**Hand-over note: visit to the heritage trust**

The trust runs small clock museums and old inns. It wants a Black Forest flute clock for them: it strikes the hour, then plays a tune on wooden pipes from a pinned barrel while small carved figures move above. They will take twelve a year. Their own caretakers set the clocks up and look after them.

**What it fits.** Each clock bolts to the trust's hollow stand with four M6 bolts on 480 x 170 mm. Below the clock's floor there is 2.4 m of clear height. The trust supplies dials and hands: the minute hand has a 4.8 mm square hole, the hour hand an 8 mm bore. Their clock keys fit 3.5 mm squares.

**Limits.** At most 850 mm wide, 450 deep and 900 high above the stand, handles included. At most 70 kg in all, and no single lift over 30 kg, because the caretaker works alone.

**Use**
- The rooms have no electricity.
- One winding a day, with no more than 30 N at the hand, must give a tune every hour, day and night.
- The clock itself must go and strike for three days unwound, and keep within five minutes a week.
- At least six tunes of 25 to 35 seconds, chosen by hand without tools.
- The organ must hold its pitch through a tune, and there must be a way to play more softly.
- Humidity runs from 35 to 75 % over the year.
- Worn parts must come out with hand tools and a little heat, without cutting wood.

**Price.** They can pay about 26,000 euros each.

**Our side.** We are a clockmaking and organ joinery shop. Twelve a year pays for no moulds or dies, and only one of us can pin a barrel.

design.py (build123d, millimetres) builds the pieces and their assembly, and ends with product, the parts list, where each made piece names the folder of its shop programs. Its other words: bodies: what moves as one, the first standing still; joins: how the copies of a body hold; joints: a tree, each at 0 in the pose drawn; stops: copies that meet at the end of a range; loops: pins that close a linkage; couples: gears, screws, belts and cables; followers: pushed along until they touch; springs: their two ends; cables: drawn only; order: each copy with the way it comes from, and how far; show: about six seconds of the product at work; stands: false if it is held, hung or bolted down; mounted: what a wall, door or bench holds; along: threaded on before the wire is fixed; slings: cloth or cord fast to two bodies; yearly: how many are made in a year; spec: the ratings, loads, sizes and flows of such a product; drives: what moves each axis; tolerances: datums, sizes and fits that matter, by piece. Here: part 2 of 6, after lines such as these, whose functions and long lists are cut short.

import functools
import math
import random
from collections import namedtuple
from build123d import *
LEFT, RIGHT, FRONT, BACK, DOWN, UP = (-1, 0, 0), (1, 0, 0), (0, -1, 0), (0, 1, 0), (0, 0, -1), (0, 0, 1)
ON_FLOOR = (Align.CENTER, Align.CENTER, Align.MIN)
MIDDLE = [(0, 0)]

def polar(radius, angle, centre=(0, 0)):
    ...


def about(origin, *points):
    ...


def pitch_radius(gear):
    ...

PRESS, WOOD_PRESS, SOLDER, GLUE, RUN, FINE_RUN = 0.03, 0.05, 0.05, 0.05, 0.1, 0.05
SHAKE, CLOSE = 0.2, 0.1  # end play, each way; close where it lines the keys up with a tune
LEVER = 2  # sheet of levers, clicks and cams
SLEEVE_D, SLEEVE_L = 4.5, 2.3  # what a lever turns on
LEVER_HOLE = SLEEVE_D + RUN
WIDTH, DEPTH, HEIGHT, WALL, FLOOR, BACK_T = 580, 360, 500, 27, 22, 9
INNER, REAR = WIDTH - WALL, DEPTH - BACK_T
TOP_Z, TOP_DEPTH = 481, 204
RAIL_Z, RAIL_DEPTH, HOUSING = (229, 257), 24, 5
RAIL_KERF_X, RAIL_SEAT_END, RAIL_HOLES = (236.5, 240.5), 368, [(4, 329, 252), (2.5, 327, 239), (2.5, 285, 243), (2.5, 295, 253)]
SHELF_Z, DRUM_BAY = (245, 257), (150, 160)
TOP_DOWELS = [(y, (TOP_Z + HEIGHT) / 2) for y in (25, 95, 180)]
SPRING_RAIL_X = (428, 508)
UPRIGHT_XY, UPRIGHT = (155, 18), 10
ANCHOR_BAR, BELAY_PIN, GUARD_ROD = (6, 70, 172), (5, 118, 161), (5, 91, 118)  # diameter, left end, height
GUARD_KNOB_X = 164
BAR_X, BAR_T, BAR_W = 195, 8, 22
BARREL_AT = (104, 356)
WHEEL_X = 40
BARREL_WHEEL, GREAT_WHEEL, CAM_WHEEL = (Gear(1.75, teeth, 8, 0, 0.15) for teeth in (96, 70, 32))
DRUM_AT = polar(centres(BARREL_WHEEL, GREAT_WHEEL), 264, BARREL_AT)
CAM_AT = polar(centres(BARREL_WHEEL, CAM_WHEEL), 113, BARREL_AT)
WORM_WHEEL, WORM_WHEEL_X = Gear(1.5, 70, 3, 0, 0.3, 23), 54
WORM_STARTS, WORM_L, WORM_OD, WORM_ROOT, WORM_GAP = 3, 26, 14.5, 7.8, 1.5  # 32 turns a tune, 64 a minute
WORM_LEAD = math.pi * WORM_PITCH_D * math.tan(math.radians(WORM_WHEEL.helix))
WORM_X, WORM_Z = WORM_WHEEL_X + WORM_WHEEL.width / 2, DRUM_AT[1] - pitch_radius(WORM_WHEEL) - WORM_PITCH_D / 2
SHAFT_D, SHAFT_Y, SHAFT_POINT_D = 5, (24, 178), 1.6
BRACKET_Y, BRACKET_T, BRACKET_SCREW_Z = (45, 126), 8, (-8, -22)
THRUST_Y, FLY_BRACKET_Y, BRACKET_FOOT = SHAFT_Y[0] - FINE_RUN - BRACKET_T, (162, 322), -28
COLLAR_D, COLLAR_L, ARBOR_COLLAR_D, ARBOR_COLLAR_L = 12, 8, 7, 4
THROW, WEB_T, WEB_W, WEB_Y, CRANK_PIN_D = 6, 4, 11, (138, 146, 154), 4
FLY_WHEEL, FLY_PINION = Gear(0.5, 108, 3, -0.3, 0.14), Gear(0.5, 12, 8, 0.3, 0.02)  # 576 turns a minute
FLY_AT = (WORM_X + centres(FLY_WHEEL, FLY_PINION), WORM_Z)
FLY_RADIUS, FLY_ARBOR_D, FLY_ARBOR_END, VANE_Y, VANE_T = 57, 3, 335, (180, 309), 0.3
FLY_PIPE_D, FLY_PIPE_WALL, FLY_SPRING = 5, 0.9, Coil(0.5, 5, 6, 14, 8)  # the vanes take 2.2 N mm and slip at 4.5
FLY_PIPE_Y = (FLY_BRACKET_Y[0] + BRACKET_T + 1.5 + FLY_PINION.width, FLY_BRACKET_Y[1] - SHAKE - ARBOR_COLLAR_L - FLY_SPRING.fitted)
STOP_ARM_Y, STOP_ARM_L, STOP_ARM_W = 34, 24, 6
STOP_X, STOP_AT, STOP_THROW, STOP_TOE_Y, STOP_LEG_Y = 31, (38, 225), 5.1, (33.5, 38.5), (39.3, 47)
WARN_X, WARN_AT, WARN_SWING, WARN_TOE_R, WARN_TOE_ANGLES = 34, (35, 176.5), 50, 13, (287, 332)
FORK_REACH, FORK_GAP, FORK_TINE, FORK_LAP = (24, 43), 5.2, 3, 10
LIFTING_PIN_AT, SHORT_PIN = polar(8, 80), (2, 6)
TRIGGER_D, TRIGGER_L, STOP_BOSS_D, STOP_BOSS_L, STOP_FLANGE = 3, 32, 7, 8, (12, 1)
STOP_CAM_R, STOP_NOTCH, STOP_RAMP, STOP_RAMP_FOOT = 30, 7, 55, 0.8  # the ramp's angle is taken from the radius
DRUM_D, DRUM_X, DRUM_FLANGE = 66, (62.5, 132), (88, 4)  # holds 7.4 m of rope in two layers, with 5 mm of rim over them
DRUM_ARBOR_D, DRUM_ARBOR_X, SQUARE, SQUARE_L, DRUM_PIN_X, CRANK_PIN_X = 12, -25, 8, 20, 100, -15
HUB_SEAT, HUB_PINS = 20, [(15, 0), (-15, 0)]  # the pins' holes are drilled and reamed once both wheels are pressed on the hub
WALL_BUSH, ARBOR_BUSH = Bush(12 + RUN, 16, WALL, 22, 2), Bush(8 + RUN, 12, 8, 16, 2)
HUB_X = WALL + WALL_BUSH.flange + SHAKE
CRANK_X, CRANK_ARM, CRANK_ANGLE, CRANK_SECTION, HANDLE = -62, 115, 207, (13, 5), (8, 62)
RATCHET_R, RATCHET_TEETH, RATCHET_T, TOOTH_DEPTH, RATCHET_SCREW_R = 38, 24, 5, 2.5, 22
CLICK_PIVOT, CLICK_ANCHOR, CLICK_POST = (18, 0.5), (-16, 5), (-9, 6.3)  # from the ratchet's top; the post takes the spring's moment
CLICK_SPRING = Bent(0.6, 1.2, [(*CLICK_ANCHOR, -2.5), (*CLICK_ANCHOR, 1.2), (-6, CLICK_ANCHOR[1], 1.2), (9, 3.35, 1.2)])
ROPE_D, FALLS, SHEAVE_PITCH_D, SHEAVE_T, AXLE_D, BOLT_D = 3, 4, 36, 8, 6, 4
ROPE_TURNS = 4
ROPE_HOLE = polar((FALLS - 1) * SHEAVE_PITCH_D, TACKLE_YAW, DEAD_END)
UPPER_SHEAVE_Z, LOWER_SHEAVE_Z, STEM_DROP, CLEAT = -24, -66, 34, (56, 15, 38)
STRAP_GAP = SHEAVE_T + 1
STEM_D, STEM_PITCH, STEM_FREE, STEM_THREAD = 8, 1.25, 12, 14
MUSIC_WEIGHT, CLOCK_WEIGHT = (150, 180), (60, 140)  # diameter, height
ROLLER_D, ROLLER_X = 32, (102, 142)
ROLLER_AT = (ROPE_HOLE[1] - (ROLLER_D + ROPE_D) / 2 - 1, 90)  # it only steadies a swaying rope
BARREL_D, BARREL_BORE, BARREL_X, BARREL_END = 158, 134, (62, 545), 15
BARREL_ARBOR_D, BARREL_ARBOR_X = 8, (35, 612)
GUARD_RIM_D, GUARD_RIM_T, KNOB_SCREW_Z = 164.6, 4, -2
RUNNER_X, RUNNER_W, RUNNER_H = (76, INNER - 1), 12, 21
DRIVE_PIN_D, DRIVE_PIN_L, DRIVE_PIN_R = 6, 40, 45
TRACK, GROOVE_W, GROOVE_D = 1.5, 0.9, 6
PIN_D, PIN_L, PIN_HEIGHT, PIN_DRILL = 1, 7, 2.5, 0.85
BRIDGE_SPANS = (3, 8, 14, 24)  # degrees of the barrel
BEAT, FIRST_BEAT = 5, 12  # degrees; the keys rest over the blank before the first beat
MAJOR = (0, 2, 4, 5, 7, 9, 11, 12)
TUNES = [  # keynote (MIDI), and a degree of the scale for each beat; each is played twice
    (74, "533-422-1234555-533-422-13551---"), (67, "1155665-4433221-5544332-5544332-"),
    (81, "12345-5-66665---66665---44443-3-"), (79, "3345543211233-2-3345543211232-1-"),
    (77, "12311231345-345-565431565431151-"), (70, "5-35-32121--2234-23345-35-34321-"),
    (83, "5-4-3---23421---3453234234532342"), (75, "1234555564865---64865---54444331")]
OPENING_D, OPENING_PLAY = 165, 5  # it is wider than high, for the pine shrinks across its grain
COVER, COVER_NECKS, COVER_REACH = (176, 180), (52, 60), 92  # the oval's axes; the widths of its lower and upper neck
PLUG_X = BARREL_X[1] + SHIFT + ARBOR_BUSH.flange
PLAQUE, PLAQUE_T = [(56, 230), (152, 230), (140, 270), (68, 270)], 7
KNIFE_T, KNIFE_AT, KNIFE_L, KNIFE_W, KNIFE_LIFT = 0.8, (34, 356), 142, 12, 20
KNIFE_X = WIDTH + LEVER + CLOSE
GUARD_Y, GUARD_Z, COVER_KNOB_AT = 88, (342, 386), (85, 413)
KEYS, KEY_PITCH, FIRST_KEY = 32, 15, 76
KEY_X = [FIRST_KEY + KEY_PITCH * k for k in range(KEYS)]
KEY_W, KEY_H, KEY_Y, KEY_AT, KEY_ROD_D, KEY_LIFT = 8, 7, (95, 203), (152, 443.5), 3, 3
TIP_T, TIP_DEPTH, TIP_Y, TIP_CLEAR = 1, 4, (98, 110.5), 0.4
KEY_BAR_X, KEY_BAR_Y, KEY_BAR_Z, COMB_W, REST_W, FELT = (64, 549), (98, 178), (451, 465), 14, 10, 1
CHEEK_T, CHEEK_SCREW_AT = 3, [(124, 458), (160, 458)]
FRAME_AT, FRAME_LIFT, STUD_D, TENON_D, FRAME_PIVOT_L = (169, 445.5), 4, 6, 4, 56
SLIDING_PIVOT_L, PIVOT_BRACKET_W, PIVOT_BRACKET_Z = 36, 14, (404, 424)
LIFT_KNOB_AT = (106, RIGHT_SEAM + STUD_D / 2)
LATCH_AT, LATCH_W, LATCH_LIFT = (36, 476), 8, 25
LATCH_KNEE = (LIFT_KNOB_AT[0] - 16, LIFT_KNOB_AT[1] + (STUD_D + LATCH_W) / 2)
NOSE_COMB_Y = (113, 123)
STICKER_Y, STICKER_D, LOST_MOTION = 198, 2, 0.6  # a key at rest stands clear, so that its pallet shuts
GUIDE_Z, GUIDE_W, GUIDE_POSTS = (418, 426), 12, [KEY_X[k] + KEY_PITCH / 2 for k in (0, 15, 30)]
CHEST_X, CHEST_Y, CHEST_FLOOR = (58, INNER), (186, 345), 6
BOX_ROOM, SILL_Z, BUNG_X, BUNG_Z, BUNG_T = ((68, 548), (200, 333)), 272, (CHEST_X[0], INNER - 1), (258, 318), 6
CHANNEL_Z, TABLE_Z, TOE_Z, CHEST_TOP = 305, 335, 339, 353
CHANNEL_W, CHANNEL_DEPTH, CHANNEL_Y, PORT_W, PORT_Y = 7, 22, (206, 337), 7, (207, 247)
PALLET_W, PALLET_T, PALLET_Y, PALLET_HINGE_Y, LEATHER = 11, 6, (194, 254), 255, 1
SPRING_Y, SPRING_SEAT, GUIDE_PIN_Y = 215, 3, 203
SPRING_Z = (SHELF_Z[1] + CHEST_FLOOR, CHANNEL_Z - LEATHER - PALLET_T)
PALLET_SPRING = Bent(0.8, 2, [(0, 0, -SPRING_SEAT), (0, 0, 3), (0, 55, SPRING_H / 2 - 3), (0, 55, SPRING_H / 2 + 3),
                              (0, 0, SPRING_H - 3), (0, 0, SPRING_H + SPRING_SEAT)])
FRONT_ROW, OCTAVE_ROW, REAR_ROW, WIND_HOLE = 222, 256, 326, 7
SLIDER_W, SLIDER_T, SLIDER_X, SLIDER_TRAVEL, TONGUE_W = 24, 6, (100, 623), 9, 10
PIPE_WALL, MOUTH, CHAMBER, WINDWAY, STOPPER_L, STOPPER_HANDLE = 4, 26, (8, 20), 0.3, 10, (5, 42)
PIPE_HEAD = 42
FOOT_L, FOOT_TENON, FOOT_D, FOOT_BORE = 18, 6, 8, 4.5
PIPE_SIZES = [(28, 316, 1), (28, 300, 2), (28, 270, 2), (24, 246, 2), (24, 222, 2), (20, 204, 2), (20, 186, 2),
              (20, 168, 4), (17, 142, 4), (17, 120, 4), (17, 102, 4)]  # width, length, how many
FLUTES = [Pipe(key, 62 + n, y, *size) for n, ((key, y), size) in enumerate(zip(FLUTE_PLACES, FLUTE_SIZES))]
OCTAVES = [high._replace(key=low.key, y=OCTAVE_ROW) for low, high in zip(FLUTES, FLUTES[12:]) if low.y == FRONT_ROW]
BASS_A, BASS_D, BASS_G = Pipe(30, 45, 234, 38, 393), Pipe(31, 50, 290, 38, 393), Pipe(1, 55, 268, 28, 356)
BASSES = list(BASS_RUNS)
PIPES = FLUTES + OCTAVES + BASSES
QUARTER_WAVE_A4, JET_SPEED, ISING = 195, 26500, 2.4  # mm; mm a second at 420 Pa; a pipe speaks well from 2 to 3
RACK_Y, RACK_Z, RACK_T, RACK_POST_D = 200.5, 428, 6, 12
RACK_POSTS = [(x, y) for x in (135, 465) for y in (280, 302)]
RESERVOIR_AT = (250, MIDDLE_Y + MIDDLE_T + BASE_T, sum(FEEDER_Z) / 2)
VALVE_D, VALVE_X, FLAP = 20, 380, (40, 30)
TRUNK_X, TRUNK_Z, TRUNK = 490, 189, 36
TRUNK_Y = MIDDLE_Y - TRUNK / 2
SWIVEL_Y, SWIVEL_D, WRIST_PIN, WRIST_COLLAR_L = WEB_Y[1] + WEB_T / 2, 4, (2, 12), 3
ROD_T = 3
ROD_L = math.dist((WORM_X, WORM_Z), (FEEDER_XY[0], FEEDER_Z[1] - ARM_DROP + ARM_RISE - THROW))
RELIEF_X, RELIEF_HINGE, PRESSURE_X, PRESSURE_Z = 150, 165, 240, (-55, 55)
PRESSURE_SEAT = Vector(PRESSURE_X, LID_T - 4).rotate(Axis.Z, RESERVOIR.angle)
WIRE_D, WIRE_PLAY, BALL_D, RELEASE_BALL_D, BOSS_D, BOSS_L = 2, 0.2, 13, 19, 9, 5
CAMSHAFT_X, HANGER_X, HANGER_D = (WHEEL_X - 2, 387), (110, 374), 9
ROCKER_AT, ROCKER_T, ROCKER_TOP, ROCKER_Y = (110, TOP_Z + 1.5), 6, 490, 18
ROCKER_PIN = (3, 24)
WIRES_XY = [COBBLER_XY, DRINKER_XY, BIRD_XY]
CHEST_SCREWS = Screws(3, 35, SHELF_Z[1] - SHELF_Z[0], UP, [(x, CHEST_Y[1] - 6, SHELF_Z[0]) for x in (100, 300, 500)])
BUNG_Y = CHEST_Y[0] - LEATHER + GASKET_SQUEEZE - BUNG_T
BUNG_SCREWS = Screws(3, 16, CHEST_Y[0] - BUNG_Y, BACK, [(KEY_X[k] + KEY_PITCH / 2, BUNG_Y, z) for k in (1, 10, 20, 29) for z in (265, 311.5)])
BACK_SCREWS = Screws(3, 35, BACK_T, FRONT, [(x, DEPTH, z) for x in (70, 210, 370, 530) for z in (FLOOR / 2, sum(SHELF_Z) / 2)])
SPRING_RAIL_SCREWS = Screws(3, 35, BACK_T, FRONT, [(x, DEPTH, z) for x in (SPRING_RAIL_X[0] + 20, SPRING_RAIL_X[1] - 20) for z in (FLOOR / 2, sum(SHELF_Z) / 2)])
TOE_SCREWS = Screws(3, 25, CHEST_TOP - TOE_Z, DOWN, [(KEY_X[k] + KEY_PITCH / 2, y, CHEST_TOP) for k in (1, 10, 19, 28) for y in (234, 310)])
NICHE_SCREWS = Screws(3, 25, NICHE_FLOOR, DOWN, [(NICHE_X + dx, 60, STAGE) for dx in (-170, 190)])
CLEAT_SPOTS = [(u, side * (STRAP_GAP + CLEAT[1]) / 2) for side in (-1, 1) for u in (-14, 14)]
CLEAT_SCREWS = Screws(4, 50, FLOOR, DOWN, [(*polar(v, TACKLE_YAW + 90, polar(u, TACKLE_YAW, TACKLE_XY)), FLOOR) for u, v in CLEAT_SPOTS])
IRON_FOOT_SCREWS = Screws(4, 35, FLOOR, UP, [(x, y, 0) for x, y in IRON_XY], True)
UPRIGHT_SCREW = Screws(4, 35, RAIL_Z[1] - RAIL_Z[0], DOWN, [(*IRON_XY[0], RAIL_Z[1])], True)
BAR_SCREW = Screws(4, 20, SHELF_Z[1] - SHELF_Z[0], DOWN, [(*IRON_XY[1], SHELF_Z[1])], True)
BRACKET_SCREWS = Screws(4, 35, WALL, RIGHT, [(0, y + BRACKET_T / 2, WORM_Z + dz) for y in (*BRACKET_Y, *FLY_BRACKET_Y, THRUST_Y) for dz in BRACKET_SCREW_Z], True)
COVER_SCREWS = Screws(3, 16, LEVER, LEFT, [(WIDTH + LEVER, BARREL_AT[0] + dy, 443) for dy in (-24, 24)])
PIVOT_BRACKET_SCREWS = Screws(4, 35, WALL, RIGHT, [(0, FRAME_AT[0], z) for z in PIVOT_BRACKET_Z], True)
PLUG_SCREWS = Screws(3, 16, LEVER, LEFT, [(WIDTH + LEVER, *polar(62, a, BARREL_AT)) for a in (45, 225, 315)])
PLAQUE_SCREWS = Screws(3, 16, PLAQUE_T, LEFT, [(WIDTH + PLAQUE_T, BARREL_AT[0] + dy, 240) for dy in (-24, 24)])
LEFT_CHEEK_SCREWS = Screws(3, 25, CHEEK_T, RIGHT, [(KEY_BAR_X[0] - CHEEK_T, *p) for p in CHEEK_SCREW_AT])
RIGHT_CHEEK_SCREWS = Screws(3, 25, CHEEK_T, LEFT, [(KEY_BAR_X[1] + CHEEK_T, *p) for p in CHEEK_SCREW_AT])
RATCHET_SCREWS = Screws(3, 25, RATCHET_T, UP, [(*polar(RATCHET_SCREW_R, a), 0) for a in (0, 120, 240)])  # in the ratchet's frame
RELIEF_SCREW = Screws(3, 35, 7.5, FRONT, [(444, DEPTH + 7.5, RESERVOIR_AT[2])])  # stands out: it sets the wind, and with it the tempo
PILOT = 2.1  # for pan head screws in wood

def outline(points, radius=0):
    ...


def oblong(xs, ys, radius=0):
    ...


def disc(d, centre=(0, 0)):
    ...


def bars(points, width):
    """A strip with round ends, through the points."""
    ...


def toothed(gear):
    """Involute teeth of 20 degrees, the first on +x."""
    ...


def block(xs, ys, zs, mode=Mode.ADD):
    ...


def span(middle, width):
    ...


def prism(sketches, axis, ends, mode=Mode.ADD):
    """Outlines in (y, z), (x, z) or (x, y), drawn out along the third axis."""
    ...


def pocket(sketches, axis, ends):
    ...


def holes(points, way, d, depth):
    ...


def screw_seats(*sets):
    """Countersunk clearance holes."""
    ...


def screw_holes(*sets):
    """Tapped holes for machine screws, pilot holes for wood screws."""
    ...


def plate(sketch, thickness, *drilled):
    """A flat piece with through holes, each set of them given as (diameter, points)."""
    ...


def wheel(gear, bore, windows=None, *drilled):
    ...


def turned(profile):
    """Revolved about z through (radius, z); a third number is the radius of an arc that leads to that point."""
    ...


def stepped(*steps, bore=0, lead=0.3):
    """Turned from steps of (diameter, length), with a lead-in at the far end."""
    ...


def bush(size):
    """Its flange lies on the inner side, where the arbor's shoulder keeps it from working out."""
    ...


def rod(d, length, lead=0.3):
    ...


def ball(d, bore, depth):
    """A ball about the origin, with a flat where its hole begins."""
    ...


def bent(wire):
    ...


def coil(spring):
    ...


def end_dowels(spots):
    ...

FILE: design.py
def make_rail():
    with BuildPart() as part:
        block((WALL - HOUSING, INNER + HOUSING), (0, RAIL_DEPTH), RAIL_Z)
        block(RAIL_KERF_X, (0, 5), RAIL_Z, Mode.SUBTRACT)
        block((RAIL_KERF_X[1], RAIL_SEAT_END), (0, 0.5), RAIL_Z, Mode.SUBTRACT)  # the dial's seat
        for d, x, z in RAIL_HOLES:  # for the dial's pegs
            holes([(x, 0, z)], BACK, d, 8)
        screw_seats(UPRIGHT_SCREW)
    return part.part


def make_shelf():
    with BuildPart() as part:
        block((WALL - HOUSING, INNER + HOUSING), (RAIL_DEPTH, REAR), SHELF_Z)
        pocket(oblong((0, DRUM_BAY[0]), (0, DRUM_BAY[1]), 10), "z", SHELF_Z)
        holes([(TRUNK_X, TRUNK_Y, SHELF_Z[0])], UP, VALVE_D, CHEST_SCREWS.grip)
        screw_seats(BAR_SCREW, CHEST_SCREWS)
        screw_holes(BACK_SCREWS)
    return part.part


def make_top_board():
    pin_d, pin_l = ROCKER_PIN
    with BuildPart() as part:
        block((WALL, INNER), (0, TOP_DEPTH), (TOP_Z, HEIGHT))
        pocket(oblong((0, WHEEL_X + CAM_WHEEL.width + 3), span(CAM_AT[0], 52), 5.5), "z", (TOP_Z, TOP_Z + 10))
        pocket([bars([(x, ROCKER_Y - 2), (x, ROCKER_AT[0] + 7)], ROCKER_T + 0.6) for x, _ in WIRES_XY], "z", (TOP_Z, HEIGHT))
        pocket([bars([(end, ROCKER_AT[0]) for end in span(x, pin_l)], pin_d) for x, _ in WIRES_XY], "z", (TOP_Z, TOP_Z + pin_d))
        holes([(x, CAM_AT[0], TOP_Z) for x in HANGER_X], UP, HANGER_D + GLUE, HEIGHT - TOP_Z)
        end_dowels(TOP_DOWELS)
        screw_holes(NICHE_SCREWS)
    return part.part


def make_back_board():
    with BuildPart() as part:
        block((WALL, INNER), (REAR, DEPTH), (0, HEIGHT - 6))
        pocket(oblong((SPRING_RAIL_X[0] - 0.5, SPRING_RAIL_X[1] + 0.5), (-10, SHELF_Z[1] + 5.5), 5.5), "y", (REAR, DEPTH))
        screw_seats(BACK_SCREWS)
    return part.part


def make_spring_rail():
    """It carries the wind springs and the relief screw, so that the organ plays with its back off."""
    with BuildPart() as part:
        prism(oblong(SPRING_RAIL_X, (0, SHELF_Z[1] + 5), 5), "y", (REAR, DEPTH))
        screw_holes(RELIEF_SCREW)
        holes([(RESERVOIR_AT[0] + PRESSURE_SEAT.X, REAR, RESERVOIR_AT[2] + z) for z in PRESSURE_Z], BACK, 3, 4)
        screw_seats(SPRING_RAIL_SCREWS)
    return part.part


def make_upright():
    x, y = UPRIGHT_XY
    with BuildPart() as part:
        block(span(x, UPRIGHT), span(y, UPRIGHT), (FLOOR, RAIL_Z[0]))
        for d, _, z in (ANCHOR_BAR, BELAY_PIN, GUARD_ROD):
            holes([(x - UPRIGHT / 2, y, z)], RIGHT, d + SOLDER, UPRIGHT)
        screw_holes(IRON_FOOT_SCREWS, UPRIGHT_SCREW)
    return part.part


def make_bearing_bar():
    with BuildPart() as part:
        prism(oblong(span(DRUM_AT[0], BAR_W), (FLOOR, SHELF_Z[0])) + bars([(DRUM_AT[0], ROLLER_AT[1]), ROLLER_AT], 18), "x", (BAR_X, BAR_X + BAR_T))
        holes([(BAR_X, *DRUM_AT)], RIGHT, ARBOR_BUSH.d, BAR_T)
        holes([(BAR_X, *ROLLER_AT)], RIGHT, SHAFT_D + SOLDER, BAR_T)
        screw_holes(IRON_FOOT_SCREWS, BAR_SCREW)
    return part.part


def make_anchor_bar():
    return rod(ANCHOR_BAR[0], UPRIGHT_XY[0] + UPRIGHT / 2 - ANCHOR_BAR[1])


def make_belaying_pin():
    return rod(BELAY_PIN[0], UPRIGHT_XY[0] + UPRIGHT / 2 - BELAY_PIN[1])


def make_guard_rod():
    return rod(GUARD_ROD[0], GUARD_KNOB_X + 5 - GUARD_ROD[1])


def make_guard_knob():
    return ball(12, GUARD_ROD[0] + SOLDER, 5)


# ======== Organ drive

def make_wall_bush():
    return bush(WALL_BUSH)


def make_arbor_bush():
    return bush(ARBOR_BUSH)


def square_end(d, flats, ends):
    pocket(disc(2 * d) - oblong(span(0, flats), span(0, flats)), "z", ends)


def make_drum_arbor():
    shoulder = BAR_X - ARBOR_BUSH.flange - SHAKE
    with BuildPart() as part:
        add(stepped((DRUM_ARBOR_D, shoulder - DRUM_ARBOR_X), (BARREL_ARBOR_D, 12), lead=0.5))
        square_end(DRUM_ARBOR_D, SQUARE - FINE_RUN, (0, SQUARE_L))
        holes([(-DRUM_ARBOR_D / 2, 0, DRUM_PIN_X - DRUM_ARBOR_X)], RIGHT, 4, DRUM_ARBOR_D)
        holes([(-DRUM_ARBOR_D / 2, 0, CRANK_PIN_X - DRUM_ARBOR_X)], RIGHT, 3, DRUM_ARBOR_D)
    return part.part


def make_drum():
    length = DRUM_X[1] - DRUM_X[0]
    with BuildPart() as part:
        with Locations((0, 0, RATCHET_T)):
            add(stepped(DRUM_FLANGE, (DRUM_D, length - 2 * DRUM_FLANGE[1]), DRUM_FLANGE, bore=DRUM_ARBOR_D + RUN, lead=0))
        holes([(-DRUM_D / 2, 0, DRUM_PIN_X - DRUM_X[0] + RATCHET_T)], RIGHT, 4 + GLUE, DRUM_D)
        holes([(DRUM_D / 2, 0, ROPE_HOLE[0] + (ROPE_TURNS + 1) * ROPE_D - DRUM_X[0] + RATCHET_T)], LEFT, ROPE_D + 0.2, 18)  # the rope's end is glued in
        screw_holes(RATCHET_SCREWS)
    return part.part


def ratchet(radius, teeth, bore, screws):
    corners = [polar(r, 90 - 360 * k / teeth) for k in range(teeth) for r in (radius, radius - TOOTH_DEPTH)]
    with BuildPart() as part:
        add(plate(outline(corners), screws.grip, (bore, MIDDLE)))
        screw_seats(screws)
    return part.part


def make_drum_ratchet():
    return ratchet(RATCHET_R, RATCHET_TEETH, DRUM_ARBOR_D + RUN, RATCHET_SCREWS)


def make_click():  # about the top of its ratchet
    nose = outline([(0.1, -0.5), (0.3, -2.3), (9, -0.2), (16, -2), (17, 4), (0.1, 2)])
    return plate(nose + disc(8, CLICK_PIVOT), LEVER, (LEVER_HOLE, [CLICK_PIVOT]))


def make_click_spring():
    return bent(CLICK_SPRING)


def make_pivot_sleeve():
    return stepped((SLEEVE_D, SLEEVE_L), bore=3.1, lead=0)


def make_great_wheel_hub():
    collar = WHEEL_X + GREAT_WHEEL.width
    with BuildPart() as part:
        add(stepped((HUB_SEAT + PRESS, collar - HUB_X), (38, WORM_WHEEL_X - collar), (HUB_SEAT + PRESS, DRUM_X[0] - RATCHET_T - SHAKE - WORM_WHEEL_X), bore=DRUM_ARBOR_D + RUN))
        holes([(*p, 0) for p in HUB_PINS], UP, 3, WORM_WHEEL_X)
    return part.part


def make_great_wheel():
    return wheel(GREAT_WHEEL, HUB_SEAT, (22, 50, 12), (3, HUB_PINS))


def make_worm_wheel():
    twist = math.degrees(WORM_WHEEL.width * math.tan(math.radians(WORM_WHEEL.helix)) / pitch_radius(WORM_WHEEL))
    with BuildPart() as part:
        loft([Location((0, 0, z), angle) * toothed(WORM_WHEEL) for z, angle in ((0, -twist / 2), (WORM_WHEEL.width, twist / 2))], ruled=True)
        holes([(0, 0, 0)], UP, HUB_SEAT, WORM_WHEEL.width)
        holes([(*p, 0) for p in HUB_PINS], UP, 3, WORM_WHEEL.width)
        click_holes(RATCHET_R, WORM_WHEEL.width)
    return part.part


def click_holes(radius, depth):
    holes([(CLICK_PIVOT[0], radius + CLICK_PIVOT[1], 0)], UP, 3, depth)  # M3
    holes([(CLICK_ANCHOR[0], radius + CLICK_ANCHOR[1], 0)], UP, CLICK_SPRING.d + RUN, depth)
    holes([(CLICK_POST[0], radius + CLICK_POST[1], 0)], UP, SHORT_PIN[0], depth)


def make_worm():
    """Three right-hand starts, steep enough for the wheel to drive them."""
    root, out = WORM_ROOT / 2, WORM_OD / 2 + 0.2
    mouth = WORM_GAP / 2 + (out - root) * math.tan(math.radians(20))
    with BuildPart() as groove:
        with BuildLine() as turn:
            Helix(WORM_LEAD, WORM_LEAD, root)
        with BuildSketch(Plane.XZ):
            Polygon((root, -WORM_GAP / 2), (out, -mouth), (out, mouth), (root, WORM_GAP / 2), align=None)
        sweep(path=turn.line, is_frenet=True)
    with BuildPart() as part:
        Cylinder(WORM_OD / 2, WORM_L, rotation=(0, 0, 45))
        for k in range(-6, 4):
            add(Pos(0, 0, k * WORM_LEAD / WORM_STARTS) * groove.part, mode=Mode.SUBTRACT, clean=False)
        Cylinder((SHAFT_D + SOLDER) / 2, WORM_L, mode=Mode.SUBTRACT)
    return part.part


def make_worm_shaft():
    """Its point takes the worm's thrust of 32 N; it has 1 mm of end play, so that the wall may shrink."""
    return stepped((SHAFT_D, WEB_Y[0] + WEB_T - SHAFT_Y[0]), lead=(SHAFT_D - SHAFT_POINT_D) / 2)


def make_fly_shaft():
    return rod(SHAFT_D, SHAFT_Y[1] - WEB_Y[2])


def bracket(top, head, *bores):
    """About the worm's axis, with its foot against the left wall; each bore is (diameter, x)."""
    wall = WALL - WORM_X
    with BuildPart() as part:
        prism(outline([(wall, top), (wall, BRACKET_FOOT), (wall + 14, BRACKET_FOOT), *head]), "z", (0, BRACKET_T))
        for d, x in bores:
            holes([(x, 0, 0)], UP, d + RUN, BRACKET_T)
        holes([(wall, z, BRACKET_T / 2) for z in BRACKET_SCREW_Z], RIGHT, BRACKET_SCREWS.d, 9.5)  # M4
    return part.part


def make_shaft_bracket():
    return bracket(7, [(7, -5), (7, 3), (3, 7)], (SHAFT_D, 0))


def make_fly_bracket():
    x = FLY_AT[0] - WORM_X
    return bracket(7, [(x + 6, -6), (x + 6, 3), (x + 2, 7)], (SHAFT_D, 0), (FLY_ARBOR_D, x))


def make_thrust_bracket():
    return bracket(-2, [(4, -4), (4, 2.5), (-4, 2.5)])


def screwed_collar(d, length, shaft, screw):
    with BuildPart() as part:
        add(stepped((d, length), bore=shaft + RUN))
        holes([(0, 0, length / 2)], RIGHT, screw, d)
    return part.part


def make_set_collar():
    return screwed_collar(COLLAR_D, COLLAR_L, SHAFT_D, 3)  # M3


def make_outer_web():
    return plate(bars([(0, 0), (0, THROW)], WEB_W), WEB_T, (SHAFT_D + SOLDER, MIDDLE), (CRANK_PIN_D + SOLDER, [(0, THROW)]))


def make_middle_web():
    ends = [(0, -THROW), (0, THROW)]
    return plate(bars(ends, WEB_W), WEB_T, (CRANK_PIN_D + SOLDER, ends))


def make_crank_pin():
    return rod(CRANK_PIN_D, WEB_Y[1] + WEB_T - WEB_Y[0])


def make_pump_rod():
    return plate(bars([(0, 0), (ROD_L, 0)], 7) + disc(11), ROD_T, (CRANK_PIN_D + RUN, MIDDLE), (WRIST_PIN[0] + RUN, [(ROD_L, 0)]))


def make_fly_wheel():
    return wheel(FLY_WHEEL, SHAFT_D + SOLDER, (7, 19, 4))


def make_fly_pinion():
    return wheel(FLY_PINION, FLY_ARBOR_D + SOLDER)


def make_fly_arbor():
    """Collars hold it at the rear bracket only, so that the wall may shrink."""
    return rod(FLY_ARBOR_D, FLY_ARBOR_END - FLY_BRACKET_Y[0])


def fly_pipe(length):
    """It carries the vanes, and a spring presses it on the pinion: when the train is stopped, the vanes run on."""
    return stepped((FLY_PIPE_D, length), bore=FLY_PIPE_D - 2 * FLY_PIPE_WALL, lead=0)


def make_fly_pipe():
    return fly_pipe(FLY_PIPE_Y[1] - FLY_PIPE_Y[0])


def make_fly_spring():
    return coil(FLY_SPRING)


def make_fly_vane():
    """Its edge is bent back by hand for a quicker tempo."""
    return plate(oblong((-3, FLY_RADIUS), VANE_Y, 2), VANE_T)


def make_stop_arm():
    return plate(bars([(0, 0), (-STOP_ARM_L, 0)], STOP_ARM_W) + disc(COLLAR_D), LEVER, (SHAFT_D + RUN, MIDDLE))


def make_stop_lever():
    """Its toe holds the stop arm while its nose lies in the cam's notch; the round bob keeps it there."""
    nose = (BARREL_AT[0] - STOP_CAM_R + STOP_NOTCH - 2, BARREL_AT[1])
    pivot, elbow, nose, bob = about(STOP_AT, STOP_AT, (58, nose[1]), nose, (88, 280))
    (tip, heel), (shin, calf), sole = STOP_TOE_Y, STOP_LEG_Y, WORM_Z + STOP_ARM_W / 2
    leg = outline(about(STOP_AT, (shin, STOP_AT[1]), (shin, sole + 16), (tip, sole + 2), (tip, sole - 1), (heel, sole - 1), (heel, sole + 4), (calf, sole + 16), (calf, STOP_AT[1] + 5)))
    leg &= disc(2 * math.dist(STOP_AT, (STOP_ARM_Y + LEVER, sole)))
    shape = bars([elbow, pivot], 7) + bars([elbow, nose], 4) + bars([pivot, bob], 9) + disc(30, bob) + disc(16) + leg
    return plate(shape, LEVER, (STOP_BOSS_D + SOLDER, MIDDLE))


def make_warning_lever():
    """The rising ball lifts its fork: its pin pushes the stop lever off the arm, which runs 30 degrees to this lever's toe.

    The falling ball draws the toe away, and the cam holds the stop lever out for one tune.
    """
    near, far = FORK_REACH
    root, edge = FORK_GAP / 2 - near, FORK_GAP / 2 + FORK_TINE
    with BuildSketch() as shape:
        add(outline([(0, 0), *(polar(2 * WARN_TOE_R, angle) for angle in WARN_TOE_ANGLES)]) & disc(2 * WARN_TOE_R))
        add([disc(12), bars([(root + FORK_LAP, 0), (0, 0), LIFTING_PIN_AT], 6), oblong((root, root + FORK_LAP), (-edge, edge), 1)])
        add(oblong((-far, root + FORK_LAP), (edge - FORK_TINE, edge), 1))
    return plate(shape.sketch, LEVER, (STOP_BOSS_D + SOLDER, MIDDLE), (SHORT_PIN[0], [LIFTING_PIN_AT]))


def make_fork_wire():
    """The fork's lower tine; it is bent to set the play."""
    return rod(WIRE_D, FORK_REACH[1] - FORK_REACH[0] + FORK_GAP / 2 + FORK_LAP, 0)


def make_stop_boss():
    """Its long bore keeps a lever upright."""
    return stepped((STOP_BOSS_D, STOP_BOSS_L), bore=SLEEVE_D)


STOP_SLEEVE_L = STOP_FLANGE[1] + STOP_BOSS_L + 2 * CLOSE


def make_stop_lever_sleeve():
    return stepped(STOP_FLANGE, (SLEEVE_D - FINE_RUN, STOP_SLEEVE_L - STOP_FLANGE[1]), bore=3.1, lead=0)


def make_trigger_pin():
    return rod(TRIGGER_D, TRIGGER_L)


def make_stop_cam():
    """Its long ramp eases the lever out before the stop arm has come round once."""
    floor = STOP_NOTCH - STOP_CAM_R
    foot = (floor, STOP_RAMP_FOOT)
    notch = outline([(floor, -3), foot, polar(16, 180 - STOP_RAMP, foot), (floor - 9, -3.5)])
    return plate(disc(2 * STOP_CAM_R) - notch, 4, (HUB_SEAT + RUN, MIDDLE))


def make_crank_socket():
    with BuildPart() as part:
        Cylinder(8, DRUM_ARBOR_X + SQUARE_L - CRANK_X, align=ON_FLOOR)
        pocket(oblong(span(0, SQUARE), span(0, SQUARE)), "z", (DRUM_ARBOR_X - CRANK_X, -CRANK_X))
        holes([(0, 0, 0)], UP, 12, DRUM_ARBOR_X - CRANK_X)
        holes([(-8, 0, CRANK_PIN_X - CRANK_X)], RIGHT, 3, 16)
    return part.part


def make_crank_arm():
    return plate(bars([(0, 0), (CRANK_ARM, 0)], CRANK_SECTION[0]) + disc(26), CRANK_SECTION[1], (16 + SOLDER, MIDDLE), (HANDLE[0] + SOLDER, [(CRANK_ARM, 0)]))


def make_crank_handle():
    return rod(*HANDLE, 0.5)


def make_rope_roller():
    return stepped((ROLLER_D, 11), (ROLLER_D - 2, 2), (ROLLER_D, ROLLER_X[1] - ROLLER_X[0] - 13), bore=SHAFT_D + RUN, lead=0.5)


def make_roller_stud():
    return rod(SHAFT_D, BAR_X + BAR_T - ROLLER_X[0] + COLLAR_L + 1)


# ======== Weights and tackle

def make_rope_sheave():
    rim, groove = SHEAVE_PITCH_D + ROPE_D + 2, ROPE_D + 0.5
    cheek = (SHEAVE_T - groove) / 2
    return stepped((rim, cheek), (SHEAVE_PITCH_D - ROPE_D, groove), (rim, cheek), bore=AXLE_D + 0.2, lead=0)


def make_sheave_cleat():
    length, width, height = CLEAT
    with BuildPart() as part:
        block(span(0, length), span(0, width), (-height, 0))
        holes([(0, -width / 2, UPPER_SHEAVE_Z)], BACK, AXLE_D + GLUE, width)
        holes([(u, 0, 0) for u, _ in CLEAT_SPOTS[:2]], DOWN, 0.7 * CLEAT_SCREWS.d, CLEAT_SCREWS.length - FLOOR + 1)
    return part.part


def make_block_cheek():
    pins = [(-SHEAVE_PITCH_D, 0), (0, -STEM_DROP), (SHEAVE_PITCH_D, 0)]
    return plate(bars([*pins, pins[0]], 14), LEVER, (BOLT_D + 0.2, pins[::2]), (BOLT_D, pins[1:2]))


def make_sheave_sleeve():
    return stepped((AXLE_D, STRAP_GAP), bore=BOLT_D + 0.2, lead=0)


def make_weight_stem():
    with BuildPart() as part:
        with Locations((0, 0, -STEM_FREE - STEM_THREAD)):
            add(rod(STEM_D, STEM_THREAD + STEM_FREE + 6, 0.5))  # M8
        holes([(0, -STEM_D / 2, 0)], BACK, BOLT_D, STEM_D)
    return part.part


def weight(d, height):
    with BuildPart() as part:
        Cylinder(d / 2, height, align=(Align.CENTER, Align.CENTER, Align.MAX))
        holes([(0, 0, 0)], DOWN, STEM_D, STEM_THREAD + 2)  # M8
    return part.part


def make_music_weight():
    return weight(*MUSIC_WEIGHT)


def make_clock_weight():
    return weight(*CLOCK_WEIGHT)


# ======== Barrel: it is marked out in its place, under its own keys, and then pinned

@functools.cache
def pinning():
    """Every note as (span of its bridge or 0 for a pin, key, tune, angle of its middle). A plain setting without ornaments"""
    key_of = {pipe.note: pipe.key for pipe in FLUTES + BASSES}
    notes = []

    def sound(tune, note, beat, length):
        key, start = key_of.get(note), FIRST_BEAT + beat * BEAT
        taken = any(n[1:3] == (key, tune) and abs(n[3] - start - length / 2) < (n[0] + length) / 2 + 1.4 for n in notes)
        if key is not None and not taken:
            notes.append((length, key, tune, start + length / 2))

    for tune, (keynote, air) in enumerate(TUNES):
        air *= 2
        for beat, degree in enumerate(air):
            if degree != "-":
                rest = air[beat + 1:]
                sound(tune, keynote + MAJOR[int(degree) - 1], beat, BRIDGE_SPANS[min(len(rest) - len(rest.lstrip("-")), 2)])
        for beat in range(0, len(air), 4):
            root = keynote + {"2": 7, "4": 5, "6": 5}.get(air[beat], 0)
            chord = [FLUTES[0].note + (root + step - FLUTES[0].note) % 12 for step in (0, 4, 7)]
            if beat % 8 == 0:
                sound(tune, chord[2], beat, BRIDGE_SPANS[3])
            for bass in BASSES:
                if (bass.note - root) % 12 in (0, 4):
                    sound(tune, bass.note, beat, BRIDGE_SPANS[0])
            for k, note in enumerate((chord[0], chord[1], chord[0] + 12, chord[1])):
                sound(tune, note, beat + k + 0.5, 0)
    for k, pipe in enumerate(BASSES + FLUTES):  # the first tune ends in a run up the scale
        sound(0, pipe.note, 64 + k / 10, 0)
    return sorted(notes)


def note_place(note):
    """On the barrel's axis, which lies along z from its left end; the place's own z points out through the note."""
    _, key, tune, angle = note
    return Plane((0, 0, KEY_X[key] - TRACK * tune - BARREL_X[0]), x_dir=UP, z_dir=(*polar(1, 90 - angle), 0)).location


def bridge_leg(length):
    """Half the distance between a bridge's legs, and the height at which they begin to bend."""
    high, half = polar(BARREL_D / 2 + PIN_HEIGHT - 1.5 * PIN_D, length / 2 - 0.7)
    return half + PIN_D, high


PIN_FOOT = BARREL_D / 2 + PIN_HEIGHT - PIN_L


def make_barrel_pin():
    return rod(PIN_D, PIN_L, 0)


def bridge(length):
    half, high = bridge_leg(length)
    foot, crown = high - PIN_L + 1.5 * PIN_D, BARREL_D / 2 + PIN_HEIGHT - PIN_D / 2
    z, y = polar(crown, length / 2 - 0.7)
    with BuildPart() as part:
        with BuildLine(Plane.YZ) as path:
            Line((-half, foot), (-half, high))
            TangentArc((-half, high), (-y, z), tangent=(0, 1))
            ThreePointArc((-y, z), (0, crown), (y, z))
            TangentArc((half, high), (y, z), tangent=(0, 1))
            Line((half, high), (half, foot))
        with BuildSketch(Plane((0, -half, foot))):
            Circle(PIN_D / 2)
        sweep(path=path.wire())
    return part.part


def make_short_bridge():
    return bridge(BRIDGE_SPANS[0])


def make_medium_bridge():
    return bridge(BRIDGE_SPANS[1])


def make_long_bridge():
    return bridge(BRIDGE_SPANS[2])


def make_drone_bridge():
    return bridge(BRIDGE_SPANS[3])


def piercings():
    """The floor of each hole for a bent bridge, with z pointing out of it; pins and staples are driven straight into the wood."""
    for note in pinning():
        if note[0] in BRIDGE_SPANS[1:]:
            half, high = bridge_leg(note[0])
            yield from (note_place(note) * Pos(0, y, high - PIN_L + 1.5 * PIN_D) for y in (-half, half))


def make_barrel():
    """Cut from a tube, which the maker glues up from twelve staves and turns true"""
    with BuildPart() as part:
        add(stepped((BARREL_D, BARREL_X[1] - BARREL_X[0]), bore=BARREL_BORE, lead=0))
        with Locations(*piercings()):
            Cylinder(PIN_DRILL / 2, PIN_L, align=ON_FLOOR, mode=Mode.SUBTRACT)
    return part.part


def make_barrel_end():
    return plate(disc(BARREL_BORE - 0.1), BARREL_END, (BARREL_ARBOR_D + GLUE, MIDDLE), (DRIVE_PIN_D + 0.2, [(DRIVE_PIN_R, 0)]))


def make_guard_rim():
    """It stands higher than the pins, and rides on the runners when the barrel is drawn out."""
    return plate(disc(GUARD_RIM_D) - disc(BARREL_BORE), GUARD_RIM_T)


def make_barrel_runner():
    with BuildPart() as part:
        prism(bars([(0, 0), (0, RUNNER_H - RUNNER_W / 2)], RUNNER_W) & oblong(span(0, 2 * RUNNER_W), (0, 2 * RUNNER_H)), "x", RUNNER_X)
    return part.part


def make_barrel_arbor():
    start, end = BARREL_ARBOR_X
    with BuildPart() as part:
        add(stepped((BARREL_ARBOR_D, end - start), lead=0.5))
        for tune in range(len(TUNES)):
            pocket(disc(2 * BARREL_ARBOR_D) - disc(GROOVE_D), "z", span(KNIFE_X + KNIFE_T / 2 - TRACK * tune - start, GROOVE_W))
    return part.part


def make_tune_knob():
    with BuildPart() as part:
        add(ball(16, BARREL_ARBOR_D + RUN, 7))
        holes([(0, 0, KNOB_SCREW_Z)], RIGHT, 3, 16)  # M3
    return part.part


def make_barrel_hub():
    """It stays in the left wall with its wheel when the barrel is drawn out."""
    with BuildPart() as part:
        with Locations((0, 0, -4)):
            add(stepped((12, 2.65), (9, 1.15), (12, HUB_X + SHAKE), (HUB_SEAT + PRESS, 34 - HUB_X), (26, WHEEL_X - 34), (HUB_SEAT + PRESS, BARREL_X[0] - WHEEL_X)))  # groove for DIN 6799 9
        holes([(0, 0, BARREL_X[0])], DOWN, BARREL_ARBOR_D + RUN, BARREL_X[0] - BARREL_ARBOR_X[0] + 1)
    return part.part


def make_barrel_wheel():
    return wheel(BARREL_WHEEL, HUB_SEAT, (24, 73, 14), (DRIVE_PIN_D, [(DRIVE_PIN_R, 0)]))

COVER_STUDS = [KNIFE_AT, *((GUARD_Y, z) for z in GUARD_Z)]


def make_cover_plate():
    with BuildSketch() as shape:
        with Locations(BARREL_AT):
            Ellipse(COVER[0] / 2, COVER[1] / 2)
            for width, end in zip(COVER_NECKS, (Align.MAX, Align.MIN)):
                RectangleRounded(width, COVER_REACH, 3, align=(Align.CENTER, end))
    with BuildPart() as part:
        prism(shape.sketch, "x", (WIDTH, WIDTH + LEVER))
        holes([(WIDTH, *BARREL_AT)], RIGHT, BARREL_ARBOR_D + 1, LEVER)
        holes([(WIDTH, *COVER_KNOB_AT)], RIGHT, STUD_D + 0.5, LEVER)
        holes([(WIDTH, *p) for p in COVER_STUDS], RIGHT, 3.2, LEVER)
        screw_seats(COVER_SCREWS, PLUG_SCREWS)
    return part.part


def make_cover_plug():
    """It centres the barrel's bearing in the opening; its grain runs with the side's, so that both swell alike."""
    with BuildPart() as part:
        prism(bars([(end, BARREL_AT[1]) for end in span(BARREL_AT[0], OPENING_PLAY)], OPENING_D - 2 * CLOSE), "x", (PLUG_X, WIDTH))
        holes([(PLUG_X, *BARREL_AT)], RIGHT, ARBOR_BUSH.d + 2 * GLUE, WALL)
        holes([(WIDTH, *COVER_KNOB_AT)], LEFT, STUD_D + GLUE, 14)
        holes([(WIDTH, *p) for p in COVER_STUDS], LEFT, PILOT, 16)
        screw_holes(PLUG_SCREWS)
    return part.part


def make_cover_knob():
    return turned([(0, -15), (STUD_D / 2, -15), (STUD_D / 2, 0), (10, 0), (10, 2), (4, 4), (3, 22), (0, 25, 3)])


def make_cover_cleat():
    with BuildPart() as part:
        prism(outline(PLAQUE, 2), "x", (WIDTH, WIDTH + PLAQUE_T))
        block((WIDTH, WIDTH + LEVER), (0, DEPTH), (BARREL_AT[1] - COVER_REACH, HEIGHT), Mode.SUBTRACT)
        screw_seats(PLAQUE_SCREWS)
    return part.part


def make_tune_knife():
    reach = BARREL_AT[0] - KNIFE_AT[0]
    notch = bars([(reach, -0.3), (reach, -KNIFE_W)], GROOVE_D + 0.6)
    return plate(bars([(0, 0), (KNIFE_L, 0)], KNIFE_W) - notch, KNIFE_T, (LEVER_HOLE, MIDDLE), (3 + SOLDER, [(KNIFE_L, 0)]))


def make_knife_knob():
    return stepped((8, 9), (3, KNIFE_T), lead=0)


def make_knife_guard():
    ends = [(0, z - GUARD_Z[0]) for z in GUARD_Z]
    return plate(bars(ends, 9), LEVER, (3.2, ends))


def make_knife_sleeve():
    return stepped((SLEEVE_D, KNIFE_T + 2 * CLOSE), bore=3.1, lead=0)


def make_guard_spacer():
    return stepped((7, KNIFE_T + 2 * CLOSE), bore=3.1, lead=0)


# ======== Key frame

def make_key():
    """About its pivot."""
    nose, tail = (y - KEY_AT[0] for y in KEY_Y)
    with BuildPart() as part:
        block(span(0, KEY_W), (nose, tail), span(0, KEY_H))
        pocket(bars([(0, nose - 1), (0, TIP_Y[1] - KEY_AT[0])], TIP_T), "z", (-KEY_H / 2, TIP_DEPTH - KEY_H / 2))
        holes([(-KEY_W / 2, 0, 0)], RIGHT, KEY_ROD_D + RUN, KEY_W)
    return part.part


def make_key_tip():
    low = KEY_AT[1] - KEY_H / 2
    y, z = BARREL_AT[0], BARREL_AT[1] + BARREL_D / 2 + TIP_CLEAR
    corners = [(TIP_Y[0], low), (y - 1.5, low), (y - 0.6, z), (y, z), (y + low - z, low), (TIP_Y[1], low), (TIP_Y[1], low + TIP_DEPTH), (TIP_Y[0], low + TIP_DEPTH)]
    return plate(outline(about(KEY_AT, *corners)), TIP_T)


def make_key_bar():
    rod_z = span(KEY_AT[1], KEY_ROD_D)
    with BuildPart() as part:
        block(KEY_BAR_X, KEY_BAR_Y, KEY_BAR_Z)
        block(KEY_BAR_X, (KEY_BAR_Y[1] - REST_W, KEY_BAR_Y[1]), (KEY_AT[1] + KEY_H / 2 + FELT, KEY_BAR_Z[0]))
        for comb in (NOSE_COMB_Y, span(KEY_AT[0], COMB_W)):
            block(KEY_BAR_X, comb, (rod_z[0], KEY_BAR_Z[0]))
            pocket([oblong(span(x, KEY_W + 2 * CLOSE), comb) for x in KEY_X], "z", (rod_z[0], KEY_BAR_Z[0]))
        block(KEY_BAR_X, span(KEY_AT[0], KEY_ROD_D + RUN), rod_z, Mode.SUBTRACT)
        screw_holes(LEFT_CHEEK_SCREWS, RIGHT_CHEEK_SCREWS)
    return part.part


def make_key_felt():
    return plate(oblong((0, KEY_BAR_X[1] - KEY_BAR_X[0]), (0, REST_W)), FELT)


def make_key_rod():
    return rod(KEY_ROD_D + PRESS, KEY_BAR_X[1] - KEY_BAR_X[0] + 2 * CHEEK_T)


def key_cheek(x, screws, *knob):
    with BuildPart() as part:
        prism(oblong(KEY_BAR_Y, (KEY_AT[1] - 4.5, KEY_BAR_Z[1]), 2), "x", (x, x + CHEEK_T))
        for d, point in [(KEY_ROD_D, KEY_AT), (TENON_D + RUN, FRAME_AT), *knob]:
            holes([(x, *point)], RIGHT, d, CHEEK_T)
        screw_seats(screws)
    return part.part


def make_left_key_cheek():
    return key_cheek(KEY_BAR_X[0] - CHEEK_T, LEFT_CHEEK_SCREWS)


def make_right_key_cheek():
    return key_cheek(KEY_BAR_X[1], RIGHT_CHEEK_SCREWS, (TENON_D, LIFT_KNOB_AT))


def frame_pivot(length):
    return stepped((STUD_D, length - CHEEK_T - CLOSE), (TENON_D, CHEEK_T - CLOSE))


def make_frame_pivot():
    return frame_pivot(FRAME_PIVOT_L)


def make_sliding_pivot():
    """Set by a screw, it takes up the frame's end play; drawn back, it frees the frame."""
    return frame_pivot(SLIDING_PIVOT_L)


def make_pivot_bracket():
    """It stands on the fixed side, so that the lid lifts off without the key frame."""
    with BuildPart() as part:
        prism(oblong(span(FRAME_AT[0], PIVOT_BRACKET_W), (PIVOT_BRACKET_Z[0] - 7, FRAME_AT[1] + 6), 4), "x", (WALL, WALL + BRACKET_T))
        holes([(WALL, *FRAME_AT)], RIGHT, STUD_D + FINE_RUN, BRACKET_T)
        holes([(WALL + BRACKET_T / 2, *FRAME_AT)], UP, 3, PIVOT_BRACKET_W)  # M3
        screw_holes(PIVOT_BRACKET_SCREWS)
    return part.part


def make_lift_knob():
    return stepped((20, 12), (STUD_D, WIDTH + 6 - KEY_BAR_X[1] - CHEEK_T), (TENON_D + PRESS, CHEEK_T))


def make_frame_latch():
    arm = about(LATCH_AT, LATCH_AT, LATCH_KNEE, (LIFT_KNOB_AT[0] + 6, LATCH_KNEE[1]))
    return plate(bars(arm, LATCH_W) + disc(14), LEVER, (3.1, MIDDLE))


def make_sticker():
    return rod(STICKER_D, KEY_AT[1] - KEY_H / 2 - CHANNEL_Z + LEATHER - LOST_MOTION, 0)


def make_sticker_guide():
    with BuildPart() as part:
        block(KEY_BAR_X, span(STICKER_Y, GUIDE_W), GUIDE_Z)
        holes([(x, STICKER_Y, GUIDE_Z[1]) for x in KEY_X], DOWN, STICKER_D + 0.2, GUIDE_W)
        holes([(x, STICKER_Y, GUIDE_Z[1]) for x in GUIDE_POSTS], DOWN, TENON_D + GLUE, GUIDE_W)
    return part.part


def make_guide_post():
    return rod(TENON_D, GUIDE_Z[1] - TABLE_Z + 15)


# ======== Wind chest

def pipe_xy(pipe):
    """A pipe stands over its own channel; that of the last key turns in behind its neighbour's."""
    return KEY_X[min(pipe.key, KEYS - 2)], pipe.y


def make_pallet_box():
    with BuildPart() as part:
        block(CHEST_X, CHEST_Y, (SHELF_Z[1], CHANNEL_Z))
        pocket(oblong(*BOX_ROOM, 5.2), "z", (SPRING_Z[0], CHANNEL_Z))
        block(BOX_ROOM[0], (CHEST_Y[0], SPRING_Y), (SILL_Z, CHANNEL_Z), Mode.SUBTRACT)
        holes([(TRUNK_X, TRUNK_Y, SHELF_Z[1])], UP, VALVE_D, CHEST_FLOOR)
        holes([(x, SPRING_Y, SPRING_Z[0]) for x in KEY_X], DOWN, 1, SPRING_SEAT)
        screw_holes(CHEST_SCREWS, BUNG_SCREWS)
    return part.part


def make_bung():
    """With the barrel drawn out, it is unscrewed to reach the pallets."""
    with BuildPart() as part:
        block(BUNG_X, (BUNG_Y, BUNG_Y + BUNG_T), BUNG_Z)
        screw_seats(BUNG_SCREWS)
    return part.part


def make_bung_gasket():
    frame = oblong(BUNG_X, BUNG_Z, 1) - oblong(BOX_ROOM[0], (SILL_Z, CHANNEL_Z), 1)
    return plate(frame, LEATHER, (BUNG_SCREWS.d + 0.4, [p[::2] for p in BUNG_SCREWS.points]))


def make_channel_board():
    """Crossed plies keep the bars between the channels from splitting at the screws; the channels are sized with hot glue."""
    first, last = (y + side * CHANNEL_W / 2 for y, side in zip(CHANNEL_Y, (1, -1)))
    runs = [[(x, first), (x, last)] for x in KEY_X[:-2]]
    runs += [[(KEY_X[-2], first), pipe_xy(BASS_A)], [(KEY_X[-1], first), (KEY_X[-1], pipe_xy(BASS_D)[1]), pipe_xy(BASS_D)]]
    with BuildPart() as part:
        block(CHEST_X, CHEST_Y, (CHANNEL_Z, TABLE_Z))
        pocket([bars(run, CHANNEL_W) for run in runs], "z", (TABLE_Z - CHANNEL_DEPTH, TABLE_Z))
        pocket([bars([(x, PORT_Y[0] + PORT_W / 2), (x, PORT_Y[1] - PORT_W)], PORT_W) for x in KEY_X], "z", (CHANNEL_Z, TABLE_Z))
        holes([(x, STICKER_Y, TABLE_Z) for x in KEY_X], DOWN, 4, CHANNEL_DEPTH)
        holes([(x, STICKER_Y, CHANNEL_Z) for x in KEY_X], UP, STICKER_D + RUN, CHANNEL_DEPTH)
        holes([(x, STICKER_Y, TABLE_Z) for x in GUIDE_POSTS], DOWN, TENON_D + GLUE, 15)
        screw_holes(BUNG_SCREWS, TOE_SCREWS)
    return part.part


def make_table():
    with BuildPart() as part:
        block(CHEST_X, (STICKER_Y + 4, CHEST_Y[1]), (TABLE_Z, TOE_Z))
        holes([(*pipe_xy(pipe), TABLE_Z) for pipe in PIPES], UP, WIND_HOLE, TOE_Z - TABLE_Z)
        screw_holes(TOE_SCREWS)
    return part.part


def make_toe_board():
    with BuildPart() as part:
        block(CHEST_X, (STICKER_Y + 4, CHEST_Y[1]), (TOE_Z, CHEST_TOP))
        pocket(oblong((SLIDER_X[0], WIDTH), span(OCTAVE_ROW, SLIDER_W + 0.4), 5.5), "z", (TOE_Z, TOE_Z + SLIDER_T + 0.15))
        holes([(*p, TOE_Z) for p in RACK_POSTS], UP, RACK_POST_D + 2 * GLUE, CHEST_TOP - TOE_Z)
        holes([(*pipe_xy(pipe), TOE_Z) for pipe in PIPES], UP, FOOT_D - FINE_RUN, CHEST_TOP - TOE_Z)
        screw_seats(TOE_SCREWS)
    return part.part


def make_pipe_rack():
    """Holds the pipes upright; where they stand close, they share an opening."""
    with BuildSketch() as shape:
        add(oblong((CHEST_X[0], INNER - 1), (RACK_Y, CHEST_Y[1])))
        for pipe in PIPES:
            with Locations(pipe_xy(pipe)):
                Rectangle(pipe.width + (2.2 if pipe.y == FRONT_ROW and pipe.width == PIPE_SIZES[0][0] else 0.5), pipe.width + 0.5, mode=Mode.SUBTRACT)
    return plate(shape.sketch, RACK_T, (RACK_POST_D + 2 * GLUE, RACK_POSTS))


def make_rack_post():
    return rod(RACK_POST_D, RACK_Z + RACK_T - TOE_Z, 0)


def make_register_slider():
    """Drawn out, it silences the second rank; every key still sounds its own pipe."""
    start, end = SLIDER_X
    shape = oblong((start, INNER - SLIDER_TRAVEL), span(0, SLIDER_W)) + oblong((start + 20, end), span(0, TONGUE_W), 4)
    with BuildPart() as part:
        prism(shape, "z", (0, SLIDER_T))
        fillet(part.edges().filter_by(Axis.Z).group_by(Axis.X)[0], 6)
        holes([(end - 16, side * (TONGUE_W / 2 + 5), 0) for side in (-1, 1)], UP, 14, SLIDER_T)  # finger grips
        holes([(KEY_X[pipe.key], 0, 0) for pipe in OCTAVES], UP, WIND_HOLE, SLIDER_T)
    return part.part


def make_pallet():
    """About its hinge."""
    with BuildPart() as part:
        block(span(0, PALLET_W), [y - PALLET_HINGE_Y for y in PALLET_Y], (-PALLET_T, 0))
        holes([(0, SPRING_Y - PALLET_HINGE_Y, -PALLET_T)], UP, 1, SPRING_SEAT)
    return part.part


def make_pallet_leather():
    return plate(oblong(span(0, PALLET_W), (STICKER_Y + 3 - PALLET_HINGE_Y, 13), 0.5), LEATHER)


def make_pallet_spring():
    return bent(PALLET_SPRING)


# ======== Pipes: each stands on z = 0 about its own middle, with its mouth toward -y

def speaking_length(pipe):
    return QUARTER_WAVE_A4 * 2 ** ((69 - pipe.note) / 12) - (pipe.width - 2 * PIPE_WALL)


def pipe_outline(width, start, end, start_mitre=0, end_mitre=0):
    """In (x, z); a mitre of 1 is 45 degrees, rising toward +x."""
    half = width / 2
    return outline([(-half, start - start_mitre * half), (half, start + start_mitre * half), (half, end + end_mitre * half), (-half, end - end_mitre * half)])


def make_pipe_body(width, length, mitre=0):
    """Back, sides and block in one, with the wind chamber and windway below the mouth.

    A straight pipe's head is mortised from the solid, so that the tight stopper finds no seam to split.
    """
    bore, face = span(0, width - 2 * PIPE_WALL), PIPE_WALL - width / 2
    open_to = length + 2 * width if mitre else length - PIPE_HEAD
    with BuildPart() as part:
        prism(pipe_outline(width, 0, length, 0, mitre), "y", (face, width / 2))
        pocket([oblong(bore, (MOUTH, open_to), 3.2), oblong(bore, CHAMBER, 3.2)], "y", (face, -face))
        pocket(oblong(bore, (CHAMBER[0] + 4, MOUTH + 4)), "y", (face, face + WINDWAY))
        holes([(0, 0, 0)], UP, FOOT_D - 1, CHAMBER[0] + 3.2)
        if not mitre:
            block(span(0, width), (-width / 2, face), (open_to, length))
            block(bore, bore, (open_to - PIPE_WALL, length), Mode.SUBTRACT)
    return part.part
